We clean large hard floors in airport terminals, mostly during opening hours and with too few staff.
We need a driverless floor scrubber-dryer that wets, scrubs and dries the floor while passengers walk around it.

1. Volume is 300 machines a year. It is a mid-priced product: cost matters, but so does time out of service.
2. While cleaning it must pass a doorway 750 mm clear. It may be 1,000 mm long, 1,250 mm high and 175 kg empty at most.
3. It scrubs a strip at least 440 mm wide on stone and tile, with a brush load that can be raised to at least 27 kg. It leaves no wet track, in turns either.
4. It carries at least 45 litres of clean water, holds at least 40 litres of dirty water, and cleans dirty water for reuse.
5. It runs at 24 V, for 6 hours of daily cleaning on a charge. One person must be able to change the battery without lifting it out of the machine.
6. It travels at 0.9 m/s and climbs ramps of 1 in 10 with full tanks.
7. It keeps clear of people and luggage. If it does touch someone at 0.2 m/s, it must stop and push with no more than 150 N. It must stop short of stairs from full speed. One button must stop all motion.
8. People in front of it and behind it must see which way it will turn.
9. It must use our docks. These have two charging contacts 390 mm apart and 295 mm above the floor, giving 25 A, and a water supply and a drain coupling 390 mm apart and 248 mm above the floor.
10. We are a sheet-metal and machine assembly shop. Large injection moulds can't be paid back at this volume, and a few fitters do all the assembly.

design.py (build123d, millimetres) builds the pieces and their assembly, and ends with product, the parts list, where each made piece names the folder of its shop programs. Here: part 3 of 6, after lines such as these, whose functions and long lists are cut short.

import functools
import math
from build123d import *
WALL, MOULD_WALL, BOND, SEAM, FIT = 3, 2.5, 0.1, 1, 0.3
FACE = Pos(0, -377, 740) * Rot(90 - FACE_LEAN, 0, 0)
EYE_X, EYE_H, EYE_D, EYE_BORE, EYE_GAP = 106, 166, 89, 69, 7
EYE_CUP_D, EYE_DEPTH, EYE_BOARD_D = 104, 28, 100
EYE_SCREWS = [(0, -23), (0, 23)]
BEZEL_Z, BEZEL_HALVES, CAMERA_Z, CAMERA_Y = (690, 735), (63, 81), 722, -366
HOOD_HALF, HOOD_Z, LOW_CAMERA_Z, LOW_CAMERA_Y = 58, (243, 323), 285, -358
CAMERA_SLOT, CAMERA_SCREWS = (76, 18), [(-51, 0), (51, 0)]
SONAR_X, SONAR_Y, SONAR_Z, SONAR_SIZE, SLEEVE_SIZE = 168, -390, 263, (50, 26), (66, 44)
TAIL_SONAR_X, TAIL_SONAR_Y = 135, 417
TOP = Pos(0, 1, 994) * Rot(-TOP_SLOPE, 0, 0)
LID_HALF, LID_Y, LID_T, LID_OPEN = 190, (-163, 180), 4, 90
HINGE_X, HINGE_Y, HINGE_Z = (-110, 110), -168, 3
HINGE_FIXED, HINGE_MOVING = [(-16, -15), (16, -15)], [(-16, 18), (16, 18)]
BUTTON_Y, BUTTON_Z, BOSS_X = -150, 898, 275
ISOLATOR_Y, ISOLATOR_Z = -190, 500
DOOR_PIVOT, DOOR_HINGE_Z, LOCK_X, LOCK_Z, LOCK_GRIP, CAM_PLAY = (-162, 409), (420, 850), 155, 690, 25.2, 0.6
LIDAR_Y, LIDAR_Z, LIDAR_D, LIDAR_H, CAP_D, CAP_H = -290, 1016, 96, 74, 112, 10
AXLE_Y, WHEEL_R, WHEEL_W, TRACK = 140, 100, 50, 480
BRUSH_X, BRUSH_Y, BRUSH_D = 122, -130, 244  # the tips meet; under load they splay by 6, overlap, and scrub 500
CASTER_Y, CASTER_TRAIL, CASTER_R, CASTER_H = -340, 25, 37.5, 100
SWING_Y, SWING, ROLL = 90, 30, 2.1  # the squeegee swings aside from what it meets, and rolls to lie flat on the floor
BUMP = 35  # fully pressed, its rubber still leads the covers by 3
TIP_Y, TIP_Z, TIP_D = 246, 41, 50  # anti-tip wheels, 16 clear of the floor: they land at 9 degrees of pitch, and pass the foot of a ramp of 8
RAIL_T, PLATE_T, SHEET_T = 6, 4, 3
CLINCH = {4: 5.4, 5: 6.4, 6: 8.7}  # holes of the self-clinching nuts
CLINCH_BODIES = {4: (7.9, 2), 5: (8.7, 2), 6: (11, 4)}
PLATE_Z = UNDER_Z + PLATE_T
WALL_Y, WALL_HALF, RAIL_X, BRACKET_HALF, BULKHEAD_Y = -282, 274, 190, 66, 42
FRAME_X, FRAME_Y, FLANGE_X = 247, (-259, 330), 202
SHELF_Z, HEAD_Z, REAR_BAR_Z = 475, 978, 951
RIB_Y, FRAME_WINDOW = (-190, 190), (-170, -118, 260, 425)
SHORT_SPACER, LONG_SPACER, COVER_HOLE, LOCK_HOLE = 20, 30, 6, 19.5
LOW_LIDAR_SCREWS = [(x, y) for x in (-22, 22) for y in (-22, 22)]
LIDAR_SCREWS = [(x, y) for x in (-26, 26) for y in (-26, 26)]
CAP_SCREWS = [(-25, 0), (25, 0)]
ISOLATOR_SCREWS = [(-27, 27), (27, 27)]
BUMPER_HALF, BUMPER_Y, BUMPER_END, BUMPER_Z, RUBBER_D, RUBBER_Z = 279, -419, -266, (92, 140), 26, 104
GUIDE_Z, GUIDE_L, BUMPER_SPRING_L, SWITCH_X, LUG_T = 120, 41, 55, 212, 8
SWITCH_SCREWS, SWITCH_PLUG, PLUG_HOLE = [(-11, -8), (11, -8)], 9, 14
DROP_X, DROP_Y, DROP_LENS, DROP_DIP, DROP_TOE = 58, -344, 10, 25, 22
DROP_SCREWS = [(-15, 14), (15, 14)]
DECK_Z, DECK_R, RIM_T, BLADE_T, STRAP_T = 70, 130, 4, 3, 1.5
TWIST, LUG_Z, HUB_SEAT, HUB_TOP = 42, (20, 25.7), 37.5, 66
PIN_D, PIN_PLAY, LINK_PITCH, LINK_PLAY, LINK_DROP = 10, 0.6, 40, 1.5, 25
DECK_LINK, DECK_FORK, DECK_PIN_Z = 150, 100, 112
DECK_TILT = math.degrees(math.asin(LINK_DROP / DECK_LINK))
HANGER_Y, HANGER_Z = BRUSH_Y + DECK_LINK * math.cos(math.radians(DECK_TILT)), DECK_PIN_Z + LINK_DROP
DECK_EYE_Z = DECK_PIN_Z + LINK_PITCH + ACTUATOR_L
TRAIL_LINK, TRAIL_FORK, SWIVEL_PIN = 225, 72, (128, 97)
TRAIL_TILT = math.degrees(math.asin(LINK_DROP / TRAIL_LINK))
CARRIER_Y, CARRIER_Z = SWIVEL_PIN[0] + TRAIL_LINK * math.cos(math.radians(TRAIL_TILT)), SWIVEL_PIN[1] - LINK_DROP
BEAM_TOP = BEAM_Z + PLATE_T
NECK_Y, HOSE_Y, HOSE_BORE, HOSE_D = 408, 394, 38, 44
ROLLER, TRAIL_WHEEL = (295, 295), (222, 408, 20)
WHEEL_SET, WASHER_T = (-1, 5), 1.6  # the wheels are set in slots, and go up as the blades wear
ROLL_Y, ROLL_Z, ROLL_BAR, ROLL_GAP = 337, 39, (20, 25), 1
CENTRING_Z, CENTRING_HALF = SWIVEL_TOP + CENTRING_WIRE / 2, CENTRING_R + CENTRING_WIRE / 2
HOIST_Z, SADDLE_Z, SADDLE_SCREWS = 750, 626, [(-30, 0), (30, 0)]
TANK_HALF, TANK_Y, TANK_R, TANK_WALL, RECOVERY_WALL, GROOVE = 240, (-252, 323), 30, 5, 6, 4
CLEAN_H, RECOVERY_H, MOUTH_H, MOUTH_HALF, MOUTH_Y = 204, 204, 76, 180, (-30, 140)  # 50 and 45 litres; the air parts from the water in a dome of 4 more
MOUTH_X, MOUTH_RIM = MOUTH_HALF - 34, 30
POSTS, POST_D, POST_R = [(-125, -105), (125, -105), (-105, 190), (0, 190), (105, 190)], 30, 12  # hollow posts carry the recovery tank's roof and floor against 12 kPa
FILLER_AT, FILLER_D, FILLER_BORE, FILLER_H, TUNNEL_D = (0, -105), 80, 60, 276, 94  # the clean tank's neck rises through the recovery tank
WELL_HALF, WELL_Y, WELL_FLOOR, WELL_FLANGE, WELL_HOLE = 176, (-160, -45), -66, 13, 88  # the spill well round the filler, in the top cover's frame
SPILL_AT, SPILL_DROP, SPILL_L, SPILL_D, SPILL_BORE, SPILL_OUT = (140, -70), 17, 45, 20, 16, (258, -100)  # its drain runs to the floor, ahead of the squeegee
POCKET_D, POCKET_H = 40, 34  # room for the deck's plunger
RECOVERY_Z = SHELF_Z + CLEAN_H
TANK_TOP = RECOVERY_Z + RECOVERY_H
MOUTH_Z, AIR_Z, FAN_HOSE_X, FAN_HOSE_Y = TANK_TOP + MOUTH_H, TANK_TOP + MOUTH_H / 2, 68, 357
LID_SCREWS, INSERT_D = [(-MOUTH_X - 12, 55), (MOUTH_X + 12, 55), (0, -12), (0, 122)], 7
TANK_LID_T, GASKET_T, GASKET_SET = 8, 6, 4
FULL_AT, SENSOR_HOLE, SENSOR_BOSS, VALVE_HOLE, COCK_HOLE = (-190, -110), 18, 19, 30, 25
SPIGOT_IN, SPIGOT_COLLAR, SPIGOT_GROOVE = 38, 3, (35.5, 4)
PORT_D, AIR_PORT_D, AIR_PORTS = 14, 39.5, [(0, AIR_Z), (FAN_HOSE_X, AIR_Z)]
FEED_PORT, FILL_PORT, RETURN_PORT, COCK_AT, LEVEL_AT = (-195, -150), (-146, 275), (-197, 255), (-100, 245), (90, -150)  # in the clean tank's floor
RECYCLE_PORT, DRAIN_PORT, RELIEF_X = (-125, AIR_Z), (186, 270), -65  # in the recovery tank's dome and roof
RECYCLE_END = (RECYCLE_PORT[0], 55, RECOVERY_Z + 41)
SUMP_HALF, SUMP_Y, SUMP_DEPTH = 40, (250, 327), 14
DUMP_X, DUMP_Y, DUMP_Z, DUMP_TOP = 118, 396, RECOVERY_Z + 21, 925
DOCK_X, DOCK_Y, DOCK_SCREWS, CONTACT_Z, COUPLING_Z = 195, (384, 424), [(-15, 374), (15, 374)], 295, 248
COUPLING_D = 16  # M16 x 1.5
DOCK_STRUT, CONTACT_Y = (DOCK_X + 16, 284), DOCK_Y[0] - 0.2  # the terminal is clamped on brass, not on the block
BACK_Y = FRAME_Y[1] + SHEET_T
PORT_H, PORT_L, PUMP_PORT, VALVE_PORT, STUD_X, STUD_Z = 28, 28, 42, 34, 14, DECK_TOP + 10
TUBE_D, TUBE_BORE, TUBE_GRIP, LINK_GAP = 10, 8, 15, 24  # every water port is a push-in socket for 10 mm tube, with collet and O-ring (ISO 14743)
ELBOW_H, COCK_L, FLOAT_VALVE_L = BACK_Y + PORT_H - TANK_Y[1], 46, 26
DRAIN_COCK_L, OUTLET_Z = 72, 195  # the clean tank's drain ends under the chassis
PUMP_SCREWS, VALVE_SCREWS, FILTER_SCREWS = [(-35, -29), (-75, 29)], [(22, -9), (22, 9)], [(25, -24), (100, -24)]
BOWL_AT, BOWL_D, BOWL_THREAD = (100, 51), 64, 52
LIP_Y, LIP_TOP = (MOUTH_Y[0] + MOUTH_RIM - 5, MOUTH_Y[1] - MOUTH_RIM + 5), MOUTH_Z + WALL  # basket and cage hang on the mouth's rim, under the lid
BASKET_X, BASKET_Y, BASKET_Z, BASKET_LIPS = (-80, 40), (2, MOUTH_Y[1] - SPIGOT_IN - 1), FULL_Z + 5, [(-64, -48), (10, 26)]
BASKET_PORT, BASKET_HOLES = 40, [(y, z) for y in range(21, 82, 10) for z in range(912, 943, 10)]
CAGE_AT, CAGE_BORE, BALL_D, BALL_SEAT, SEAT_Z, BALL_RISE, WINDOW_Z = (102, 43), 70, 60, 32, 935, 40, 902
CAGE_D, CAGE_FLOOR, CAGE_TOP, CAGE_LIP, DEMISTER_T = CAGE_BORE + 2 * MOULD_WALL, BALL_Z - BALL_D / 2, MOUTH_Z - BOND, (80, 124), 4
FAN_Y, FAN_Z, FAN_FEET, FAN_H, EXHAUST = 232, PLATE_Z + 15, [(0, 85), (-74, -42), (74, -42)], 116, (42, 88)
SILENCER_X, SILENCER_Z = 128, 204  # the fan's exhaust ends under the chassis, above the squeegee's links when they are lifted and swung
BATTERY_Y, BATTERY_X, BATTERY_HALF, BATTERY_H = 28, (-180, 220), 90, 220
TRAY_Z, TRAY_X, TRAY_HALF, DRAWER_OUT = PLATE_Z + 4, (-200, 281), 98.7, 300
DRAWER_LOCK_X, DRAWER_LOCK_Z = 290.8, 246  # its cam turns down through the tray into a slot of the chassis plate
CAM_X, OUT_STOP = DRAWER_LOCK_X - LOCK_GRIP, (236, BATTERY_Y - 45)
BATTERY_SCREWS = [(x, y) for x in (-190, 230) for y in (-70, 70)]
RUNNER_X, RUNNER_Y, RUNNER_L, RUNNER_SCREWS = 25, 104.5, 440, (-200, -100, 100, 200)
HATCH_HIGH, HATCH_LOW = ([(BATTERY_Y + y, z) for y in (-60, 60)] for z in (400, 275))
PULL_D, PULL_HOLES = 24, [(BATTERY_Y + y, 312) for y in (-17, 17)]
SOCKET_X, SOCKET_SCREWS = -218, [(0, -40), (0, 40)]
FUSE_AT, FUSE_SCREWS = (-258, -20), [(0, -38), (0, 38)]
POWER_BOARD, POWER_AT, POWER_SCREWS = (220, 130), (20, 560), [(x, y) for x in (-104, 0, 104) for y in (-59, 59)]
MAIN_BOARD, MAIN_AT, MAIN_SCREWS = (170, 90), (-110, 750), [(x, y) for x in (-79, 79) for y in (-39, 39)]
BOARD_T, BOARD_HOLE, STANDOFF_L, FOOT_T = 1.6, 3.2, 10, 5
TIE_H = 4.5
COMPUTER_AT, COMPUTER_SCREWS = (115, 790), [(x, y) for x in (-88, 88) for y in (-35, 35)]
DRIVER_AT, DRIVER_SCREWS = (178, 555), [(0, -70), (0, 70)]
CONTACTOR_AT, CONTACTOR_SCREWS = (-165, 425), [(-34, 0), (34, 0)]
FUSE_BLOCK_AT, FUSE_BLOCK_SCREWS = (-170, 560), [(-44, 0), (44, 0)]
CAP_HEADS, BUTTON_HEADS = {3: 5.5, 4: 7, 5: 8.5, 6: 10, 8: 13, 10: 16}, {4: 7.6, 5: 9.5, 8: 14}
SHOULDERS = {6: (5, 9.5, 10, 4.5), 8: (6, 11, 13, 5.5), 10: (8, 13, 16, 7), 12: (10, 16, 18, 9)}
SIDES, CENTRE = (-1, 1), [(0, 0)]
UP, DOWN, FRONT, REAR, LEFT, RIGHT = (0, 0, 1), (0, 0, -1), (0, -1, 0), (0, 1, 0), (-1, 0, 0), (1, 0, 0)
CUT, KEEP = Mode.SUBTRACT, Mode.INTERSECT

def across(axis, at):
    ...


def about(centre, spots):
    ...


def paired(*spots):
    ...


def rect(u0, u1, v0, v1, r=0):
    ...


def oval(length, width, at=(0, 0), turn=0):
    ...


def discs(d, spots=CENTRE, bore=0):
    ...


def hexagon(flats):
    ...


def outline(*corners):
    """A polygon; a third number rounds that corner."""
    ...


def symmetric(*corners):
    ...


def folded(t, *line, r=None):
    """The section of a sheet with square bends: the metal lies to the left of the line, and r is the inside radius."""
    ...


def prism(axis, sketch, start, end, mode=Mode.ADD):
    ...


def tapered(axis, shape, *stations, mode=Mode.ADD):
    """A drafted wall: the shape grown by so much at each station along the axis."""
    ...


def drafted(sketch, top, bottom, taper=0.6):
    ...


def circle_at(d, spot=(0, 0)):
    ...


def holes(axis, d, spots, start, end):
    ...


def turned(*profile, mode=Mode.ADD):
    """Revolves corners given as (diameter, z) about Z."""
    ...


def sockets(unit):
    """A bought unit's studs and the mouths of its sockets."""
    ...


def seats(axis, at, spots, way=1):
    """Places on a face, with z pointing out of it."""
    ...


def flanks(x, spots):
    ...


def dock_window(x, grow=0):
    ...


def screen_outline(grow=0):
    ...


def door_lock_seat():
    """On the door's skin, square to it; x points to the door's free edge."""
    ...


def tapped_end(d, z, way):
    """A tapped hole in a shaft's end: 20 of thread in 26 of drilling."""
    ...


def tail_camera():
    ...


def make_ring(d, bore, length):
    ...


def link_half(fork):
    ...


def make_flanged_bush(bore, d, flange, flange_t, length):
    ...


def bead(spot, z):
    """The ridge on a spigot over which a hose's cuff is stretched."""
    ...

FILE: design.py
def make_hose_saddle():
    """Holds the squeegee's actuator to the pump plate, and joins the two lengths of suction hose."""
    with BuildPart() as part:
        prism("Z", symmetric((38, BACK_Y), (38, BACK_Y + 5), (23, BACK_Y + 5), (23, HOSE_Y + 23, 20)), -8, 8)
        prism("Z", discs(HOSE_BORE, [(0, HOSE_Y)]), -30, 30)
        for side in SIDES:
            bead((0, HOSE_Y), side * 26.5)
        holes("Z", 32, [(0, HOSE_Y)], -30, 30)
        prism("Z", oval(75.2, 35.2, (0, CARRIER_Y - 20), 90), -8, 8, CUT)
        holes("Y", 4.5, SADDLE_SCREWS, BACK_Y, BACK_Y + 5)
    return part.part


# ---- Tanks, water and air
def tank_body(height, inset=0):
    """Two grooves run round a tank: they stiffen it, and take the bars that hold it down."""
    stations = [(TANK_Y[0] + inset, inset)]
    for y in RIB_Y:
        stations += [(y + dy + math.copysign(inset / 5, dy), inset + depth) for dy, depth in ((-25, 0), (-15, GROOVE), (15, GROOVE), (25, 0))]
    stations.append((TANK_Y[1] - inset, inset))
    with BuildPart() as part:
        loft([across("Y", y) * rect(k - TANK_HALF, TANK_HALF - k, k, height - k, TANK_R - k) for y, k in stations], ruled=True)
        ends = part.faces().sort_by(Axis.Y)
        fillet(ends[0].edges() + ends[-1].edges(), 24 - inset)
    return part.part


def post_core(waist, inset, sunk=0):
    """What the mould's halves leave hollow in a post: two cones that meet at the parting."""
    d, r, low, high = waist + 2 * inset, POST_R - inset, sunk + inset, RECOVERY_H - sunk - inset
    rim, lip = waist + 2 * POST_R + 10 + 0.4 * inset, sunk + 0.2
    with BuildPart() as part:
        turned((0, low - lip), (rim + 5 * lip, low - lip), (rim, low), (d + 10, low, r), (d, RECOVERY_H / 2), (d + 10, high, r), (rim, high), (rim + 5 * lip, high + lip), (0, high + lip))
    return part.part


def sump(inset, rear=SUMP_Y[1]):
    with BuildPart() as part:
        prism("Z", rect(DUMP_X - SUMP_HALF + inset, DUMP_X + SUMP_HALF - inset, SUMP_Y[0] + inset, rear - inset), inset - SUMP_DEPTH, 120 - inset)
        fillet(part.edges(), 9 - inset)
    return part.part


def clean_body(inset=0):
    d, top, pocket = FILLER_D - 2 * inset, CLEAN_H - inset, POCKET_D + 2 * inset
    with BuildPart() as neck:
        turned((0, top - 10), (FILLER_D + 36, top - 10), (FILLER_D + 36, top), (d + 9, top, 8 + inset), (d, top + FILLER_H, 8 - inset), (0, top + FILLER_H))
    with BuildPart() as core:
        turned((0, -5), (POCKET_D + 24, -5), (POCKET_D + 24, inset), (pocket + 3, inset, 8 - inset), (pocket, POCKET_H + inset, 8 + inset), (0, POCKET_H + inset))
    with BuildPart() as part:
        add(tank_body(CLEAN_H, inset))
        add(Pos(*FILLER_AT) * neck.part)
        add(Pos(0, BRUSH_Y) * core.part, mode=CUT)
        add(Pos(0, 0, CLEAN_H) * sump(-3 - inset, SUMP_Y[1] + 30), mode=CUT)
        fillet(part.edges(Select.NEW), 8 - inset)
    return part.part


def recovery_body(inset=0):
    x, front, rear, roof = MOUTH_HALF - inset, MOUTH_Y[0] + inset, MOUTH_Y[1] - inset, RECOVERY_H - inset
    with BuildPart() as part:
        add(tank_body(RECOVERY_H, inset))
        prism("Z", rect(-x, x, front, rear, 40 - inset), roof - 20, roof + MOUTH_H)
        fillet(part.edges().filter_by_position(Axis.Z, roof - 0.1, roof + 0.1).filter_by_position(Axis.X, -x - 1, x + 1).filter_by_position(Axis.Y, front - 1, rear + 1), 8 + inset)
        fillet(part.faces().sort_by(Axis.Z)[-1].edges(), 10 - inset)
        add(sump(inset))
        fillet(part.edges(Select.NEW), 2 + inset)
        add(Pos(*FILLER_AT) * post_core(TUNNEL_D, inset), mode=CUT)
        for x, y in POSTS:
            add(Pos(x, y) * post_core(POST_D, inset, GROOVE * (y in RIB_Y)), mode=CUT)
    return part.part


def mouth_opening(grow=0):
    return rect(-MOUTH_X - grow, MOUTH_X + grow, MOUTH_Y[0] + MOUTH_RIM - grow, MOUTH_Y[1] - MOUTH_RIM + grow, 20 + grow)


def floor_ports():
    return (PORT_D, [FEED_PORT, RETURN_PORT]), (SENSOR_HOLE, [LEVEL_AT]), (VALVE_HOLE, [FILL_PORT]), (COCK_HOLE, [COCK_AT])


def make_clean_tank():
    top = CLEAN_H + FILLER_H
    with BuildPart() as part:
        add(clean_body())
        add(clean_body(TANK_WALL), mode=CUT)
        for d, spots in floor_ports():
            holes("Z", d, spots, -1, 10)
        holes("Z", FILLER_BORE, [FILLER_AT], top - 10, top)
    return part.part


def make_recovery_tank():
    top, rear = RECOVERY_H + MOUTH_H, MOUTH_Y[1]
    with BuildPart() as part:
        add(recovery_body())
        add(recovery_body(RECOVERY_WALL), mode=CUT)
        prism("Z", mouth_opening(), top - 10, top, CUT)
        holes("Z", INSERT_D, LID_SCREWS, top - 10, top)
        holes("Y", AIR_PORT_D, about((0, -RECOVERY_Z), [*AIR_PORTS, (RELIEF_X, AIR_Z)]), rear - 10, rear)
        holes("Y", AIR_PORT_D, [(DUMP_X, DUMP_Z - RECOVERY_Z)], SUMP_Y[1] - 10, SUMP_Y[1])
        holes("Y", PORT_D, about((0, -RECOVERY_Z), [RECYCLE_PORT]), rear - 10, rear)
        for d, spot in ((SENSOR_HOLE, FULL_AT), (PORT_D, DRAIN_PORT)):
            holes("Z", d, [spot], RECOVERY_H - 10, RECOVERY_H)
    return part.part


def make_tank_lid():
    with BuildPart() as part:
        prism("Z", mouth_opening(24), 0, TANK_LID_T)
        holes("Z", 6, LID_SCREWS, 0, TANK_LID_T)
    return part.part


def lips(span, grow=0):
    return rect(span[0] - grow, span[1] + grow, LIP_Y[0] - grow, LIP_Y[1] + grow, 2 + grow)


def make_tank_gasket():
    with BuildPart() as part:
        prism("Z", mouth_opening(20), 0, GASKET_T)
        prism("Z", mouth_opening(1), 0, GASKET_T, CUT)
        holes("Z", 10, LID_SCREWS, 0, GASKET_T)
        for span in (*BASKET_LIPS, CAGE_LIP):
            prism("Z", lips(span, 0.5), 0, GASKET_T, CUT)
    return part.part


def make_air_spigot():
    (groove, wide), tube, end = SPIGOT_GROOVE, AIR_PORT_D - 0.2, -SPIGOT_IN
    collar = end + SPIGOT_COLLAR
    with BuildPart() as part:
        inside = (32, end), (tube, end), (tube, collar), (groove, collar), (groove, collar + wide), (tube, collar + wide), (tube, 0)
        turned(*inside, (52, 0), (52, 3), (HOSE_BORE, 3), (HOSE_BORE, 23), (HOSE_BORE + 1.2, 25), (HOSE_BORE - 2, 30), (32, 30))
    return part.part


def basket_outline(grow=0):
    return rect(BASKET_X[0] - grow, BASKET_X[1] + grow, BASKET_Y[0] - grow, BASKET_Y[1] + grow, 11 + grow)


def basket_body(inset=0):
    with BuildPart() as part:
        tapered("Z", basket_outline, (BASKET_Z + inset, -2 - inset), (LIP_TOP, -inset))
    return part.part


def basket_moulding():
    middle = Vector(sum(BASKET_X) / 2, sum(BASKET_Y) / 2, BASKET_Z)
    grip = lambda grow: rect(BASKET_X[0] - 22 - grow, BASKET_X[0] + 10, middle.Y - 30 - grow, middle.Y + 30 + grow, 6 + grow)
    with BuildPart() as part:
        add(basket_body())
        for shape in (grip, *(functools.partial(lips, span) for span in BASKET_LIPS)):
            tapered("Z", shape, (MOUTH_Z, -0.1), (LIP_TOP, 0))
        add(basket_body(WALL), mode=CUT)
        with Locations(middle), GridLocations(34, 8, 3, 10):
            Box(28, 4, 10, mode=CUT)
    return part.part


def make_debris_basket():
    """First filter stage. It hangs before the suction spigot and lifts straight out by its grip; the air leaves on the side away from the fan's intake."""
    with BuildPart() as part:
        add(basket_moulding())
        holes("Y", BASKET_PORT, AIR_PORTS[:1], BASKET_Y[1] - 10, BASKET_Y[1])
        holes("X", 6, BASKET_HOLES, BASKET_X[0], BASKET_X[0] + 10)
    return part.part


def cage_plan(inset=0):
    """The room over the seat, and the duct that leads from it down to the fan's spigot."""
    d, left, back = CAGE_D + 2 * DEMISTER_T, FAN_HOSE_X - 25 + inset, MOUTH_Y[1] - SPIGOT_IN + BOND - inset
    room = discs(d - 2 * inset, [CAGE_AT]) + rect(left, CAGE_LIP[1] - inset, CAGE_AT[1] + inset, back, 5 - inset)
    return room, rect(left, FAN_HOSE_X + 26 - inset, CAGE_AT[1] + 20 + inset, back, 5 - inset) - discs(d + 2 + 2 * inset, [CAGE_AT])


def cage_body(inset=0):
    with BuildPart() as part:
        for sketch, floor in zip(cage_plan(inset), (SEAT_Z, AIR_Z - 20)):
            drafted(sketch, CAGE_TOP, floor + inset)
    return part.part


def cage_moulding():
    face, lip, web = MOUTH_Y[1] - SPIGOT_IN, SPIGOT_GROOVE[0] / 2, AIR_PORT_D / 2
    collar = face + SPIGOT_COLLAR
    rail = (web, face - 2), (web + WALL, face - 2), (web + WALL, collar + WALL), (lip, collar + WALL), (lip, collar), (web, collar)
    with BuildPart() as part:
        for side in SIDES:
            drafted(outline(*((FAN_HOSE_X + side * x, y) for x, y in rail)), CAGE_TOP, AIR_Z - 12)
        add(cage_body())
        drafted(discs(CAGE_BORE - 2 * BOND, [CAGE_AT], CAGE_BORE - 4), SEAT_Z, SEAT_Z - 3)
        add(cage_body(MOULD_WALL), mode=CUT)
        holes("Z", BALL_SEAT, [CAGE_AT], SEAT_Z, SEAT_Z + MOULD_WALL)
    return part.part


def make_float_cage():
    """The fan's intake, with the ball's seat. Its two rails lift straight out of the spigot's groove."""
    with BuildPart() as part:
        add(cage_moulding())
        holes("Y", 32, AIR_PORTS[1:], MOUTH_Y[1] - SPIGOT_IN - 5, MOUTH_Y[1])
    return part.part


def make_cage_cover():
    with BuildPart() as part:
        prism("Z", cage_plan()[0] + lips(CAGE_LIP), MOUTH_Z, LIP_TOP)
    return part.part


def cup_body(inset=0):
    with BuildPart() as part:
        drafted(discs(CAGE_D - 2 * inset), SEAT_Z - BOND, CAGE_FLOOR - MOULD_WALL + inset, 1)
    return part.part

def make_float_cup():
    """The ball lies in still air, wholly under the windows, between ribs that let grit by. The floor's holes let water in, and too little air to lift it."""
    with BuildPart() as part:
        add(cup_body())
        add(cup_body(MOULD_WALL), mode=CUT)
        for turn in (0, 60, 120):
            extrude(Rot(0, 0, turn) * Plane.XZ * symmetric((14.5, WINDOW_Z), (15, SEAT_Z)), CAGE_D, both=True, mode=CUT)
        for turn in range(0, 360, 60):
            extrude(Rot(0, 0, turn) * across("Z", CAGE_FLOOR) * rect(BALL_D / 2 + 0.8, CAGE_BORE / 2 + 0.5, -1.2, 1.2), WINDOW_Z + 12 - CAGE_FLOOR, taper=0.55)
        holes("Z", 8, paired((14, -14), (14, 14)), CAGE_FLOOR - MOULD_WALL, CAGE_FLOOR)
    return part.part


def make_demister():
    """A sleeve over the cup's windows, which keeps spray and foam from the fan."""
    return make_ring(CAGE_D + 2 * DEMISTER_T, CAGE_D - 1.5, SEAT_Z - WINDOW_Z + 10)


def make_float_ball():
    with BuildPart() as part:
        Sphere(BALL_D / 2)
    return part.part


def make_plug(bore, depth):
    """A hollow rubber bung with a grip, a little larger than its bore."""
    with BuildPart() as part:
        turned((bore - 8, -depth), (bore - 2, -depth), (bore + 0.6, 4 - depth), (bore + 0.6, 0), (bore + 6, 0), (bore + 6, 5, 2), (0, 5), (0, 0), (bore - 8, 0))
        prism("Y", rect(-bore / 3, bore / 3, 0, 18, 4), -3, 3)
    return part.part


def push_in(*mouths):
    """Sockets for the water tube; each place is a mouth, with z pointing out."""
    for mouth in mouths:
        for d, z0, z1, mode in ((16, -TUBE_GRIP - 5, -3, Mode.ADD), (13, -3, 0, Mode.ADD), (TUBE_D, -TUBE_GRIP, 0, CUT)):
            extrude(Plane(mouth).offset(z0) * discs(d), z1 - z0, mode=mode)


def through_ports(reach):
    push_in(*(seat for way in SIDES for seat in seats("Y", way * reach, [(0, PORT_H)], way)))
    holes("Y", 7, [(0, PORT_H)], -reach, reach)


def make_push_in_stud():
    with BuildPart() as part:
        push_in(Pos(0, 0, VALVE_PORT - STUD_X))
        prism("Z", hexagon(16.5), 0, 5)
        prism("Z", discs(10), -7, 0)
        holes("Z", 6, CENTRE, -7, 5)
    return part.part


def make_stop_cock():
    with BuildPart() as part:
        turned((0, -TANK_WALL), (PORT_D, -TANK_WALL), (PORT_D, 0), (26, 0), (26, 3), (18, 3), (18, COCK_L - 18), (0, COCK_L - 18))
        prism("X", oval(18, 6, (0, 18), 90), -16, 0)  # handle
        push_in(Pos(0, 0, COCK_L))
        holes("Z", TUBE_BORE, CENTRE, -TANK_WALL, COCK_L)
    return part.part


def make_drain_cock():
    end = DRAIN_COCK_L
    with BuildPart() as part:
        turned((0, -TANK_WALL), (COCK_HOLE, -TANK_WALL), (COCK_HOLE, 0), (38, 0), (38, 3), (28, 3), (28, end - 22), (19.6, end - 22), (19.6, end - 8), (20.6, end - 8), (18, end), (0, end))
        prism("Y", oval(28, 8, (0, end - 37), 90), -21, 0)  # handle
        holes("Z", 15, CENTRE, -TANK_WALL, end)
    return part.part


def make_float_valve():
    """Stands in the clean tank, and shuts the dock's water off 10 under the roof."""
    top = -SENSOR_BOSS - CLEAN_H + TANK_WALL + 5
    with BuildPart() as part:
        turned((0, 0), (24, 0), (24, -24), (14, -24), (14, top + 60), (21, top + 60), (21, top, 3), (0, top))
        prism("Z", hexagon(30), 0, 6)
        push_in(Pos(0, 0, FLOAT_VALVE_L))
        holes("Z", TUBE_BORE, CENTRE, -40, FLOAT_VALVE_L)
        holes("X", 6, [(0, -35)], -7, 7)
    return part.part


def make_tank_boss(hole):
    with BuildPart() as part:
        turned((hole - 6, -TANK_WALL), (hole, -TANK_WALL), (hole, 0), (hole + 10, 0), (hole + 10, 3), (hole + 6, 3), (hole + 6, SENSOR_BOSS), (hole - 6, SENSOR_BOSS))
    return part.part


def make_vacuum_relief():
    """A spin-welded air valve, with its ports round the cap."""
    hole, height = AIR_PORT_D, 24
    with BuildPart() as part:
        turned((hole - 6, -TANK_WALL), (hole - 0.2, -TANK_WALL), (hole - 0.2, 0), (hole + 12, 0), (hole + 12, 2.5), (hole + 2, 2.5), (hole + 2, height), (0, height), (0, 1), (hole - 6, 1))
        with Locations((0, 0, height / 2 + 1)), PolarLocations(hole / 2 + 1, 6):
            Box(4, hole / 4, height / 3, mode=CUT)
    return part.part


def make_strainer():
    with BuildPart() as part:
        turned((6, 10), (8, 10), (8, 0), (24, 0), (24, -50, 4), (0, -50), (0, -48), (20, -48), (20, -2), (6, -2))
        with Locations((0, 0, -25)), PolarLocations(11, 10):
            Box(6, 2, 36, mode=CUT)
    return part.part


def dip_end():
    return DRAIN_PORT[0], MOUTH_Y[1], RECOVERY_Z + RECOVERY_WALL + 14


def dip_hose(start, *corners, end):
    """A formed hose with a cuff at its end, which takes a strainer from the front."""
    x, y, z = end
    with BuildPart() as part:
        with BuildLine() as path:
            FilletPolyline(start, *corners, (x, y + 10, z), radius=30)
        sweep(Plane(start, z_dir=Vector(corners[0]) - Vector(start)) * discs(8.5, bore=6), path.wire())
        prism("Y", discs(12, [(x, z)], 7.6), y, y + 14)
    return part.part


def make_dip_hose():
    """Lets the drain pump draw from just above the sludge, through a strainer that a hand reaches from the mouth."""
    return dip_hose((*DRAIN_PORT, TANK_TOP + 8), (*DRAIN_PORT, dip_end()[2]), end=dip_end())


def make_pickup_hose():
    """Hangs the recycle pump's strainer straight under the mouth; it is drawn up by this hose to be rinsed."""
    x, y, z = RECYCLE_END
    return dip_hose((x, MOUTH_Y[1] + 8, AIR_Z), (x, y + 45, AIR_Z), (x, y + 45, z), end=RECYCLE_END)


def well_outline(grow=0):
    return rect(-WELL_HALF - grow, WELL_HALF + grow, WELL_Y[0] - grow, WELL_Y[1] + grow, 20 + grow)


def well_body(grow=0, flange=WELL_FLANGE):
    """The spill well's inside, or with grow its outside, on a slab that forms the flange."""
    top = -LID_T - WALL - BOND
    with BuildPart() as part:
        tapered("Z", well_outline, (WELL_FLOOR - grow, grow - 3.3), (top, grow))
        fillet(part.faces().sort_by(Axis.Z)[0].edges(), 4 + grow)
        prism("Z", rect(-WELL_HALF - flange, WELL_HALF + flange, WELL_Y[0] - flange, WELL_Y[1] + flange), top - grow, top + 12)
    return part.part


def filler_centre():
    """Where the filler's neck passes the well's floor."""
    return tuple(Plane(TOP).to_local_coords(Plane(TOP).offset(WELL_FLOOR).intersect(Axis(FILLER_AT, UP))))[:2]


def well_holes():
    return discs(WELL_HOLE, [filler_centre()]), discs(SPILL_D + BOND, [SPILL_AT])


def make_spill_well():
    """Bonded under the top cover, it catches what misses or overflows the filler, and keeps it off the electrics."""
    with BuildPart() as part:
        add(well_body(WALL))
        add(well_body(), mode=CUT)
        for hole in well_holes():
            prism("Z", hole, WELL_FLOOR - WALL, WELL_FLOOR, CUT)
    return part.part


def make_filler_seal():
    """Bonded on the well's floor, it hugs the filler's neck at whatever height the tank stands."""
    return make_ring(WELL_HOLE + 12, FILLER_D - 1, BLADE_T)


def spill_elbow():
    return TOP * Pos(*SPILL_AT, WELL_FLOOR - WALL - BOND)


def make_spill_elbow():
    axis, bore = [(0, -SPILL_DROP)], SPILL_BORE - 3
    with BuildPart() as part:
        turned((0, WALL), (SPILL_D, WALL), (SPILL_D, 0), (32, 0), (32, -3), (SPILL_D, -3), (SPILL_D, -SPILL_DROP - 10), (0, -SPILL_DROP - 10))
        prism("X", discs(SPILL_BORE + 0.6, axis), 0, SPILL_L)
        holes("Z", SPILL_BORE, CENTRE, -SPILL_DROP - 7, WALL)
        holes("X", bore, axis, 0, SPILL_L)
    return part.part


def make_spill_hose():
    start, x = (spill_elbow() * Pos(SPILL_L - 25, 0, -SPILL_DROP)).position, SPILL_OUT[0]
    with BuildPart() as part:
        with BuildLine() as path:
            FilletPolyline(start, (x, start.Y, start.Z), (*SPILL_OUT, SHELF_Z), (*SPILL_OUT, OUTLET_Z - 25), radius=40)
        sweep(Plane(start, z_dir=RIGHT) * discs(SPILL_D, bore=SPILL_BORE), path.wire())
    return part.part


def elbow(start, z):
    """Turns a fitting's passage toward +x, into a push-in socket."""
    prism("X", discs(13, [(0, z)]), 0, PORT_L - TUBE_GRIP)
    push_in(*seats("X", PORT_L, [(0, z)]))
    holes("X", 7, [(0, z)], 0, PORT_L)
    holes("Z", TUBE_BORE, CENTRE, start, z + 4)


def make_tank_elbow():
    with BuildPart() as part:
        turned((0, -RECOVERY_WALL), (PORT_D, -RECOVERY_WALL), (PORT_D, 0), (26, 0), (26, 3), (15, 3), (15, ELBOW_H + 9), (0, ELBOW_H + 9))
        prism("Z", oval(24, 6), ELBOW_H + 9, ELBOW_H + 17)  # handle
        elbow(-RECOVERY_WALL, ELBOW_H)
    return part.part


def make_dock_coupling():
    z = DOCK_Y[0] - BACK_Y - PORT_H
    with BuildPart() as part:
        turned((0, -45), (14, -45), (COUPLING_D, -43), (COUPLING_D, 0), (20, 0), (20, 4), (14, 4), (14, z + 7), (0, z + 7))
        elbow(-45, z)
    return part.part


def make_pump():
    with BuildPart() as part:
        prism("X", rect(-24, 24, 4, 52, 8), -20, 20)
        prism("X", discs(44, [(0, PORT_H)]), -95, -20)
        prism("Z", rect(-85, -25, -36, 36, 5), 0, FOOT_T)
        prism("Z", rect(-80, -30, -10, 10), 4, 10)
        through_ports(PUMP_PORT)
        holes("Z", 4.5, PUMP_SCREWS, 0, FOOT_T)
    return part.part


def make_valve():
    with BuildPart() as part:
        prism("Z", rect(-14, 29, -16, 16, 3), 0, FOOT_T)
        prism("Z", rect(-14, 14, -16, 16, 3), 4, 42)
        prism("X", rect(-14, 14, 13, 41, 4), -48, -14)
        through_ports(VALVE_PORT)
        holes("Z", 4.5, VALVE_SCREWS, 0, FOOT_T)
    return part.part


def make_filter_head():
    """On the pump plate its y points down; the bowl hangs in the door's opening, with finger room all round."""
    with BuildPart() as part:
        prism("Z", rect(-14, BOWL_AT[0] + 10, -15, 15, 4), 0, 42)
        prism("Y", discs(BOWL_D, [BOWL_AT]), -15, 15)
        prism("Z", rect(15, BOWL_AT[0] + 10, -31, 0, 4), 0, FOOT_T)
        through_ports(VALVE_PORT)
        holes("Y", BOWL_THREAD, [BOWL_AT], 5, 15)
        holes("Z", 4.5, FILTER_SCREWS, 0, FOOT_T)
    return part.part


def make_filter_bowl():
    d, length = BOWL_D - 5, 140
    with BuildPart() as part:
        turned((46, -9), (BOWL_THREAD, -9), (BOWL_THREAD, 0), (d, 0), (d, length, 12), (0, length), (0, 0), (38, 0), (38, length - 6), (d - 8, length - 6), (d - 8, 4), (46, 4))
        with Locations((0, 0, length - 50)), PolarLocations(d / 2, 10):  # grip ribs
            Box(5, 4, 70)
    return part.part


def make_suction_fan():
    with BuildPart() as part:
        turned((0, 0), (96, 0), (96, 58), (144, 66, 4), (144, 108, 8), (HOSE_BORE, FAN_H), (HOSE_BORE, FAN_H + 18), (HOSE_BORE + 1.2, FAN_H + 21), (HOSE_BORE, FAN_H + 24), (32, FAN_H + 24), (32, 80), (0, 80))
        for x, y in FAN_FEET:
            prism("Z", oval(math.hypot(x, y) + 22, 22, (x / 2, y / 2), math.degrees(math.atan2(y, x))), 0, 4)
        prism("X", discs(36, [EXHAUST]), 30, 95)
        tapered("X", circle_at(36, EXHAUST), (84, 0.4), (88, 0))
        holes("X", 30, [EXHAUST], 40, 95)
        holes("Z", 6.6, FAN_FEET, 0, 4)
        with Locations((0, 0, 32)), PolarLocations(48, 18):
            Box(6, 5, 30, mode=CUT)
    return part.part


def make_silencer():
    """Turns the exhaust down, and through the chassis plate to the floor."""
    y, z, start = FAN_Y + EXHAUST[0], FAN_Z + EXHAUST[1], 78
    with BuildPart() as part:
        with BuildLine() as path:
            FilletPolyline((start, y, z), (SILENCER_X, y, z), (SILENCER_X, y, SILENCER_Z), radius=28)
        sweep(across("X", start) * discs(40, [(y, z)]), path.wire())
        prism("X", discs(44, [(y, z)]), start, start + 20)
        tapered("Z", circle_at(62, (SILENCER_X, y)), (PLATE_Z + 8, -6), (PLATE_Z + 14, 0), (z - 38, 0), (z - 32, -6))
        sweep(across("X", start) * discs(32, [(y, z)]), path.wire(), mode=CUT)
        holes("X", 36, [(y, z)], start, start + 5.8)
        holes("X", 37, [(y, z)], start + 5.8, start + 18)
    return part.part


def ribbed_hose(*points):
    bend = 42
    with BuildPart() as part:
        with BuildLine() as path:
            FilletPolyline(*points, radius=bend)
        sweep(Plane(points[0], z_dir=Vector(points[1]) - Vector(points[0])) * discs(HOSE_D - 2, bore=HOSE_BORE), path.wire())
        rib = make_ring(HOSE_D, HOSE_D - 3, 5)
        for straight in path.edges().filter_by(GeomType.LINE):
            stations = [Plane(straight @ (s / straight.length), z_dir=straight % 0).location for s in range(28, int(straight.length) - 28, 12)]
            if stations:
                with Locations(stations):
                    add(rib)
    return part.part


def make_hose_clip():
    """A band round the hose's cuff, with an ear that is pinched to tighten it."""
    cuff, band, half, ear = HOSE_D - 2, 0.6, 3.5, 3
    with BuildPart() as part:
        for grow, mode in ((band, Mode.ADD), (0, CUT)):
            prism("Z", discs(cuff + 2 * grow) + rect(0, cuff / 2 + ear + grow, -ear - grow, ear + grow, 1 + grow), -half, half, mode)
    return part.part


def make_suction_hose():
    return ribbed_hose((0, MOUTH_Y[1] + 5, AIR_Z), (0, HOSE_Y, AIR_Z), (0, HOSE_Y, SADDLE_Z + 10))


def make_fan_hose():
    x, y, low = FAN_HOSE_X, FAN_HOSE_Y, 416
    return ribbed_hose((x, MOUTH_Y[1] + 5, AIR_Z), (x, y, AIR_Z), (x, y, low), (0, FAN_Y, low), (0, FAN_Y, FAN_Z + FAN_H + 2))


def make_dump_hose():
    """Stowed with its plug above the water; drawn out and lowered, it empties the recovery tank in a minute."""
    return ribbed_hose((DUMP_X, SUMP_Y[1] + 8, DUMP_Z), (DUMP_X, DUMP_Y, DUMP_Z), (DUMP_X, DUMP_Y, DUMP_TOP))


def dock_moulding():
    """An insulating nose with tubes for a charging contact and a water coupling, on a slotted foot."""
    front, rear = DOCK_Y
    foot = lambda grow: rect(-22 - grow, 22 + grow, PLATE_Z - grow, PLATE_Z + 4 + grow)
    with BuildPart() as part:
        tapered("Y", functools.partial(dock_window, 0), (front, 0.5), (rear, 0))
        tapered("Y", foot, (367, -0.16), (front, 0), (402, -0.17))
        for x in (-9, 9):
            tapered("Y", lambda grow: rect(x - 1.5 - grow, x + 1.5 + grow, PLATE_Z + 3, COUPLING_Z - 16), (front, 0.2), (402, 0))
        tapered("Y", functools.partial(dock_window, 0), (front, 0.5 - WALL), (rear - WALL, -WALL), mode=CUT)
        for d, bore, z in ((21, 13.4, COUPLING_Z), (16, 10.2, CONTACT_Z)):
            tapered("Y", circle_at(d, (0, z)), (front, 0), (rear - WALL, 0.35))
            tapered("Y", circle_at(bore, (0, z)), (front, 0), (rear, 0.36), mode=CUT)
        for x, y in DOCK_SCREWS:
            prism("Z", outline((x - 2.9, y - 8), (x + 2.9, y - 8), (x + 2.7, y + 2.8, 2.6), (x - 2.7, y + 2.8, 2.6)), PLATE_Z, PLATE_Z + 4, CUT)
    return part.part


def make_dock_block():
    with BuildPart() as part:
        add(dock_moulding())
        holes("Y", COUPLING_D, [(0, COUPLING_Z)], *DOCK_Y)
    return part.part


def make_charge_contact():
    end = CONTACT_Y - DOCK_Y[1]
    with BuildPart() as part:
        turned((0, 6), (26, 6), (28, 5), (28, 0), (10, 0), (10, end + 0.5), (9, end), (0, end))
        tapped_end(6, end, 1)
    return part.part


# ---- Battery drawer
def make_battery_tray():
    (nose, face), (stop_x, stop_y) = TRAY_X, OUT_STOP
    with BuildPart() as part:
        prism("Y", folded(SHEET_T, (nose, TRAY_Z), (face, TRAY_Z), (face, 414)), -TRAY_HALF, TRAY_HALF)
        edge = [(nose, TRAY_HALF - 6), (nose + 20, TRAY_HALF), (FRAME_X, TRAY_HALF), (face - 14, 75), (face, 75)]
        prism("Z", outline(*edge, *((x, -y) for x, y in edge[::-1])), TRAY_Z, 414, KEEP)
        for cut in (discs(CLINCH[5], BATTERY_SCREWS), rect(CAM_X - 10, CAM_X + 1.5, -36, 36, 1), oval(DRAWER_OUT + 8, 7, (stop_x - DRAWER_OUT / 2 + 1.5, stop_y - BATTERY_Y))):
            prism("Z", cut, TRAY_Z, TRAY_Z + SHEET_T, CUT)
        for d, spots in ((CLINCH[5], HATCH_HIGH + HATCH_LOW), (PULL_D, PULL_HOLES), (LOCK_HOLE, [(BATTERY_Y, DRAWER_LOCK_Z)])):
            holes("X", d, about((-BATTERY_Y, 0), spots), face - SHEET_T, face)
    return part.part


def runner_section():
    return [(-12.5, 0), (5.5, 0), (5.5, 12), (-12.5, 12), (-12.5, 8), (-5.5, 8), (-5.5, 4), (-12.5, 4)]


def make_battery_runner():
    with BuildPart() as part:
        prism("X", outline(*runner_section()), -RUNNER_L / 2, RUNNER_L / 2)
        holes("Z", 4.5, [(x, 0) for x in RUNNER_SCREWS], 0, 12)
    return part.part


def plug_outline(z, grow):
    """The blind-mate plug. Its chamfer and the socket's funnel gather 5 each way, and the socket's insert floats after it."""
    return rect(-22 - grow, 22 + grow, z - 10 - grow, z + 10 + grow, 3 + grow)


def make_battery():
    x0, x1 = BATTERY_X
    with BuildPart() as part:
        prism("Z", rect(x0, x1, -BATTERY_HALF, BATTERY_HALF, 6), 0, BATTERY_H)
        chamfer(part.faces().sort_by(Axis.Z)[-1].edges(), 3)
        prism("Z", rect(x0 - 18, x1 + 18, -82, 82, 4), 0, 4)
        tapered("X", lambda grow: plug_outline(34, grow), (x0 - 34, -2), (x0 - 31, 0), (x0, 0))
        for x in (x0 + 50, x1 - 50):  # grips
            prism("Z", oval(110, 30, (x, 0), 90), BATTERY_H - 18, BATTERY_H, CUT)
        holes("Z", 5.5, BATTERY_SCREWS, 0, 4)
    return part.part


def make_battery_socket():
    with BuildPart() as part:
        prism("Z", rect(-18, 18, -48, 48, 3), 0, 6)
        prism("Z", rect(-18, 18, -30, 30, 3), 6, 62)
        prism("Z", rect(-18, 18, -1.5, 1.5), 62, 80)  # barrier between the poles
        tapered("X", lambda grow: plug_outline(41, grow), (2, FIT), (13, FIT), (18, 3), mode=CUT)
        holes("Z", 5.5, SOCKET_SCREWS, 0, 6)
        sockets("Battery socket")
    return part.part


def make_terminal_boot():
    """Pushed on to a stud, it covers the nut and the cable lug, which lies along x."""
    with BuildPart() as part:
        for inset, mode in ((0, Mode.ADD), (1.5, CUT)):
            prism("Z", discs(20 - 2 * inset) + rect(0, 20, inset - 8, 8 - inset), 0, 14 - inset, mode)
        prism("Z", discs(9, bore=4.8), 7, 13)
    return part.part


def make_out_stop():
    """An index plunger under the chassis, whose pin runs in the tray's slot; it is drawn in one piece"""
    with BuildPart() as part:
        turned((0, 10.4), (4.4, 10.4), (5, 10.1), (5, 7), (10, 7), (10, -14), (5, -14), (5, -17), (21, -21), (21, -28, 3), (0, -28))
        prism("Z", hexagon(14), -5, 0)
    return part.part


def make_lock_barrel():
    with BuildPart() as part:
        turned((13.1, 2.2 - LOCK_GRIP), (19, 2.2 - LOCK_GRIP), (19, 0), (24, 0), (22, 2.5), (13.1, 2.5))
    return part.part


def make_lock_plug():
    with BuildPart() as part:
        prism("Z", discs(13), -LOCK_GRIP, 2.5)
        prism("Z", rect(-4, 4, -4, 4, 1), 0.1 - LOCK_GRIP - PLATE_T, -LOCK_GRIP)
        prism("Z", rect(-4, 4, -1, 1), -4, 2.5, CUT)
        holes("Z", 5, CENTRE, -LOCK_GRIP - PLATE_T, -LOCK_GRIP + 9)
    return part.part


def make_lock_cam():
    with BuildPart() as part:
        prism("Z", oval(50, 18, (16, 0)), -LOCK_GRIP - PLATE_T, -LOCK_GRIP)
        prism("Z", rect(-4.1, 4.1, -4.1, 4.1, 0.5), -30, 0, CUT)
    return part.part


def make_hinge_leaf(moving):
    with BuildPart() as part:
        low = -HINGE_Z if moving else -HINGE_Z - LID_T
        prism("Z", rect(-25, 25, *((5.5, 25) if moving else (-23, -5.5)), 2), low, 3)
        for x0, x1 in ((-11.9, 11.9),) if moving else ((-22, -12), (12, 22)):
            prism("X", discs(9), x0, x1)
            prism("X", rect(0, 7 if moving else -7, -2, 2), x0, x1)
        prism("X", discs(5.1 if moving else 5), -12, 12, CUT if moving else Mode.ADD)
        holes("Z", 4, HINGE_MOVING if moving else HINGE_FIXED, low, 2)
    return part.part


# ---- Electrics and sensors
def board(size, screws):
    with BuildPart() as part:
        prism("Z", rect(-size[0] / 2, size[0] / 2, -size[1] / 2, size[1] / 2), 0, BOARD_T)
        holes("Z", BOARD_HOLE, screws, 0, BOARD_T)
    return part.part


def make_power_board():
    return board(POWER_BOARD, POWER_SCREWS)


def make_main_board():
    return board(MAIN_BOARD, MAIN_SCREWS)


def make_eye_board():
    with BuildPart() as part:
        prism("Z", discs(EYE_BOARD_D), 0, BOARD_T)
        holes("Z", BOARD_HOLE, EYE_SCREWS, 0, BOARD_T)
    return part.part


def flanged_case(w, h, depth, screws):
    x, y = screws[-1]
    prism("Z", rect(-w / 2, w / 2, -h / 2, h / 2, 4), 0, depth)
    prism("Z", rect(-x - 7, x + 7, -y - 7, y + 7, 3), 0, FOOT_T)
    holes("Z", 4.5, screws, 0, FOOT_T)


def make_computer():
    with BuildPart() as part:
        flanged_case(160, 110, 48, COMPUTER_SCREWS)
        with Locations((0, 0, 48)), GridLocations(9, 0, 16, 1):
            Box(5, 120, 16, mode=CUT)
        sockets("Computer")
    return part.part


def make_wheel_driver():
    with BuildPart() as part:
        flanged_case(76, 126, 34, DRIVER_SCREWS)
        with Locations((0, 0, 34)), GridLocations(8, 0, 8, 1):
            Box(3, 100, 6, mode=CUT)
        sockets("Wheel driver")
    return part.part


def make_contactor():
    with BuildPart() as part:
        flanged_case(52, 52, 20, CONTACTOR_SCREWS)
        prism("Z", discs(50), 20, 56)
        prism("Z", rect(-24, 24, -45, 45, 4), 0, 12)
        sockets("Contactor")
    return part.part


def make_fuse_block():
    with BuildPart() as part:
        flanged_case(72, 90, 26, FUSE_BLOCK_SCREWS)
        with Locations((-10, 14, 30)), GridLocations(0, 14, 1, 4):
            Box(19, 5, 10)
        sockets("Fuse block")
    return part.part


def make_main_fuse():
    with BuildPart() as part:
        flanged_case(24, 62, 20, FUSE_SCREWS)
        prism("Z", rect(-6, 6, -8, 8, 1), 20, 27)
        sockets("Main fuse")
    return part.part


def make_isolator():
    with BuildPart() as part:
        prism("Z", rect(-34, 34, -34, 34, 6), 0, FOOT_T)
        turned((0, 4), (60, 4), (60, 42), (40, 47), (0, 47))
        prism("Z", oval(46, 10, turn=90), 42, 50)
        prism("Z", rect(15, 38, -19, 19, 2), 0, 28)
        holes("Z", 4.5, [(x, side * y) for x, y in ISOLATOR_SCREWS for side in SIDES], 0, FOOT_T)
    return part.part


def make_button(d, height):
    with BuildPart() as part:
        turned((0, -26), (22, -26), (22, 0), (29, 0), (29, height - 14), (d, height - 13), (d, height - 4), (0.6 * d, height), (0, height))
    return part.part


def make_sounder():
    with BuildPart() as part:
        turned((0, -26), (22, -26), (22, 0), (29, 0), (27, 4), (6, 4), (6, 1), (0, 1))
    return part.part


def make_tail_lamp():
    with BuildPart() as part:
        turned((0, -18), (22, -18), (22, 0), (29, 0), (29, 9, 6), (0, 9))
    return part.part


def make_lidar():
    with BuildPart() as part:
        turned((0, 0), (LIDAR_D, 0), (LIDAR_D, 14), (LIDAR_D - 2, 15), (LIDAR_D - 2, 62), (LIDAR_D, 63), (LIDAR_D, LIDAR_H), (0, LIDAR_H))
        holes("Z", 4, LIDAR_SCREWS, 0, 12)
        holes("Z", 4, CAP_SCREWS, LIDAR_H - 9, LIDAR_H)
    return part.part


def make_low_lidar():
    with BuildPart() as part:
        prism("Z", rect(-30, 30, -30, 30, 6), -26, 0)
        turned((0, -26), (54, -26), (52, -32), (42, -35), (36, -64, 6), (0, -64))
        holes("Z", 3, LOW_LIDAR_SCREWS, -8, 0)
    return part.part


def make_depth_camera():
    with BuildPart() as part:
        prism("Y", oval(*CAMERA_SLOT), -21, 0)
        prism("Y", oval(90, 25), 0, 18)
        prism("Y", oval(112, 12), 0, 2)
        holes("Y", 3.2, CAMERA_SCREWS, 0, 2)
        holes("Y", 8, paired((11, 0), (27, 0)), -21, -20)
        sockets("Depth camera")
    return part.part


def make_sonar():
    with BuildPart() as part:
        prism("Y", oval(*SONAR_SIZE), 2, 14)
        prism("Y", oval(SONAR_SIZE[0] + 8, SONAR_SIZE[1] + 8), 14, 24)
        prism("Y", discs(22, paired((12, 0))), 0, 2)
        holes("Y", 16, paired((12, 0)), 0, 1)
        sockets("Sonar")
    return part.part


def make_drop_sensor():
    with BuildPart() as part:
        prism("X", outline((4, 0), (28, 0), (28, 20), (-4, 20)), -10, 10)
        prism("Z", rect(-20, 20, 8, 20, 3), 0, 4)
        holes("Z", 3.4, DROP_SCREWS, 0, 4)
        with Locations([Pos(x, 0, DROP_LENS) * Rot(90 + DROP_DIP, 0, 0) for x in (-3.5, 3.5)]):
            Cylinder(2.5, 3, mode=CUT)
        sockets("Drop sensor")
    return part.part


def make_bumper_switch():
    """Its nose looks up, and the bumper's plate passes 2 above it."""
    top = BUMPER_Z[1] - SHEET_T - 2 - GUIDE_Z
    with BuildPart() as part:
        prism("Y", rect(-16, 16, -16, top, 3), -12, 0)
        prism("Y", rect(-6, 6, top - 12, top, 1), -BUMP, -12)
        holes("Y", 3.4, SWITCH_SCREWS, -12, 0)
        holes("Y", 8, [(0, SWITCH_PLUG)], -7, 0)  # M8 socket, IEC 61076-2-104
    return part.part


def make_barrel_sensor(nose, tail):
    """An M12 x 1 barrel with its lock nut on z = 0."""
    with BuildPart() as part:
        prism("Z", discs(12), -tail, nose)
        prism("Z", hexagon(17), 0, 4)
    return part.part


def make_touchscreen():
    with BuildPart() as part:
        prism("Z", screen_outline(10), 0, 2.5)
        prism("Z", screen_outline(), -16, 0)
        sockets("Touchscreen")
    return part.part


def make_tie_mount():
    with BuildPart() as part:
        prism("Z", rect(-9.5, 9.5, -9.5, 9.5, 2), 0, 1.2)
        prism("Z", rect(-5, 5, -3, 3), 1.2, TIE_H)
        prism("Y", rect(-2.8, 2.8, 1.2, 3), -3, 3, CUT)
    return part.part


# ---- Standard parts
def make_screw(name):
    kind, d, length = screw_size(name)
    with BuildPart() as part:
        if kind == "Shoulder screw":
            thread, tail, head, high = SHOULDERS[d]
            turned((0, -length - tail), (thread, -length - tail), (thread, -length), (d - 0.03, -length), (d - 0.03, 0), (head, 0), (head, high), (0, high))
        elif kind == "Thumb screw":
            turned((0, -length), (d, -length), (d, 0), (4 * d, 0), (4 * d, 0.8 * d), (0, 0.8 * d))
        elif kind == "Countersunk screw":
            high = 0
            turned((0, -length), (d, -length), (d, -0.62 * d), (2.24 * d, 0), (0, 0))
        else:
            head, high, crown = {"Cap screw": (CAP_HEADS.get(d), d, 0.9), "Button screw": (BUTTON_HEADS.get(d), 0.55 * d, 0.5), "Tapping screw": (5.5, 2.4, 0.65)}[kind]
            turned((0, -length), (0.8 * d, -length), (d, 0.1 * d - length), (d, 0), (head, 0), (head, high * (0.9 if crown > 0.8 else 0.3)), (head * crown, high), (0, high))
        if kind != "Thumb screw":
            prism("Z", hexagon(0.6 * d), high - 0.4 * d, high, CUT)
    return part.part


def make_nut(d, flats, high):
    with BuildPart() as part:
        prism("Z", hexagon(flats), 0, high)
        holes("Z", d, CENTRE, 0, high)
    return part.part


def make_spacer(length):
    """A hexagon standoff that is screwed into the frame, and stays there when its cover comes off."""
    with BuildPart() as part:
        prism("Z", hexagon(10), 0, length)
        prism("Z", discs(5), -8, 0)
        holes("Z", 5, CENTRE, length - 10, length)
    return part.part


def make_insert():
    """Closed, so that no air passes the gasket, with a collar on which the lid seats. Its bulge under the wall is left off"""
    with BuildPart() as part:
        turned((0, -13), (INSERT_D, -13), (INSERT_D, 0), (10, 0), (10, GASKET_SET), (5, GASKET_SET), (5, -11), (0, -11))
    return part.part


def make_dowel():
    with BuildPart() as part:
        turned((0, 0), (4.8, 0), (6, 0.6), (6, 9.4), (4.8, 10), (0, 10))
    return part.part


def make_clinch_nut(d):
    body, high = CLINCH_BODIES[d]
    return make_flanged_bush(d, CLINCH[d], body, high, 0.9)


def make_clip():
    with BuildPart() as part:
        prism("Z", discs(16, bore=8), 0, 1)
        prism("Z", rect(0, 10, -3.4, 3.4), 0, 1, CUT)
    return part.part


def screw_size(name):
    kind, size = name.rsplit(" ", 1)
    return kind, *(float(n) for n in size.lstrip("M").split("x"))


# ---- Places
def on(places, z, spots=CENTRE, way=1):
    return [place * seat for place in places for seat in seats("Z", z, spots, way)]


def facing(point, out, toward):
    return Plane(point, x_dir=toward, z_dir=out).location


AXLES = [facing((side * (RAIL_X + RAIL_T), AXLE_Y, WHEEL_R), (side, 0, 0), UP) for side in SIDES]
CASTER = Pos(0, CASTER_Y, 0)
TIP_WHEELS = flanks(RAIL_X + RAIL_T, [(TIP_Y, TIP_Z)])
BUMPER_SWITCHES = [Pos(side * SWITCH_X, WALL_Y, GUIDE_Z) for side in SIDES]
DECK = Pos(0, BRUSH_Y, 0)
DECK_HALVES = [DECK * Rot(0, 0, 180), DECK]
BRUSHES = [Pos(side * BRUSH_X, BRUSH_Y, 0) for side in SIDES]
DISCS = [place * Rot(0, 0, side * TWIST) for place, side in zip(BRUSHES, SIDES)]
TIERS = (0, LINK_PITCH)
DECK_LINKS = [Pos(0, HANGER_Y, HANGER_Z + z) * Rot(0, 0, 180) * Rot(-DECK_TILT, 0, 0) for z in TIERS]
TRAIL_LINKS = [Pos(0, SWIVEL_PIN[0], SWIVEL_PIN[1] + z) * Rot(-TRAIL_TILT, 0, 0) for z in TIERS]

LINK_BUSHES = [p * seat for links, length, fork in ((DECK_LINKS, DECK_LINK, DECK_FORK), (TRAIL_LINKS, TRAIL_LINK, TRAIL_FORK)) for p in links for seat in flanks(link_half(fork), [(0, 0), (length, 0)])]
ROLL_AXIS = Pos(0, ROLL_Y, ROLL_Z) * Rot(0, 0, -90)
ROLL_BUSHES = [ROLL_AXIS * seat for seat in flanks(link_half(TRAIL_FORK), CENTRE)]
ROLL_PIN = ROLL_AXIS * seats("X", TRAIL_FORK / 2, CENTRE)[0]
CENTRING = Pos(0, SWING_Y, CENTRING_Z)
DECK_PINS = seats("X", DECK_FORK / 2, [(y, z + dz) for y, z in ((HANGER_Y, HANGER_Z), (BRUSH_Y, DECK_PIN_Z)) for dz in TIERS])
TRAIL_PINS = seats("X", TRAIL_FORK / 2, [(y, z + dz) for y, z in (SWIVEL_PIN, (CARRIER_Y, CARRIER_Z)) for dz in TIERS])
ACTUATORS = [Pos(0, BRUSH_Y, DECK_EYE_Z), Pos(0, CARRIER_Y, HOIST_Z) * Rot(0, 0, -90)]
CLEVIS_PINS = [p * seats("X", -10, CENTRE, -1)[0] for p in ACTUATORS]
CLIPS = [p for pins, grip in ((DECK_PINS, DECK_FORK), (TRAIL_PINS, TRAIL_FORK), (CLEVIS_PINS, 20), ([ROLL_PIN], TRAIL_FORK)) for p in on(pins, -grip - PIN_PLAY - 1.02)]
SUPPORT_WHEELS = flanks(TRAIL_WHEEL[0] + WASHER_T, [TRAIL_WHEEL[1:]])
END_ROLLERS = seats("Z", BEAM_TOP, paired(ROLLER))
EYES = [FACE * Pos(0, 2 * EYE_H, 0) * Rot(0, 0, 180), FACE]
EYE_BOARDS = on(EYES, -EYE_DEPTH - BOARD_T, [(EYE_X, EYE_H)])
CAMERAS = [Pos(0, CAMERA_Y, CAMERA_Z), Pos(0, LOW_CAMERA_Y, LOW_CAMERA_Z), tail_camera()]
SONARS = [Pos(side * x, y, SONAR_Z) * Rot(0, 0, turn) for x, y, turn in ((SONAR_X, SONAR_Y, 0), (TAIL_SONAR_X, TAIL_SONAR_Y, 180)) for side in SIDES]
HINGES = [TOP * Pos(x, HINGE_Y, HINGE_Z) for x in HINGE_X]
LOCKS = [facing((DRAWER_LOCK_X, BATTERY_Y, DRAWER_LOCK_Z), RIGHT, DOWN), door_lock_seat()]
ISOLATOR = facing((-FRAME_X, ISOLATOR_Y, ISOLATOR_Z), LEFT, REAR)
BUTTONS = flanks(FRAME_X, [(BUTTON_Y, BUTTON_Z)])
TANK_ELBOWS = [facing((*RETURN_PORT, SHELF_Z), DOWN, REAR), facing((*DRAIN_PORT, TANK_TOP), UP, REAR)]
STOP_COCK, DRAIN_COCK, VALVE_BOSS = seats("Z", SHELF_Z, [FEED_PORT, COCK_AT, FILL_PORT], -1)
RECYCLE_COCK = facing((RECYCLE_PORT[0], MOUTH_Y[1], AIR_Z), REAR, DOWN)
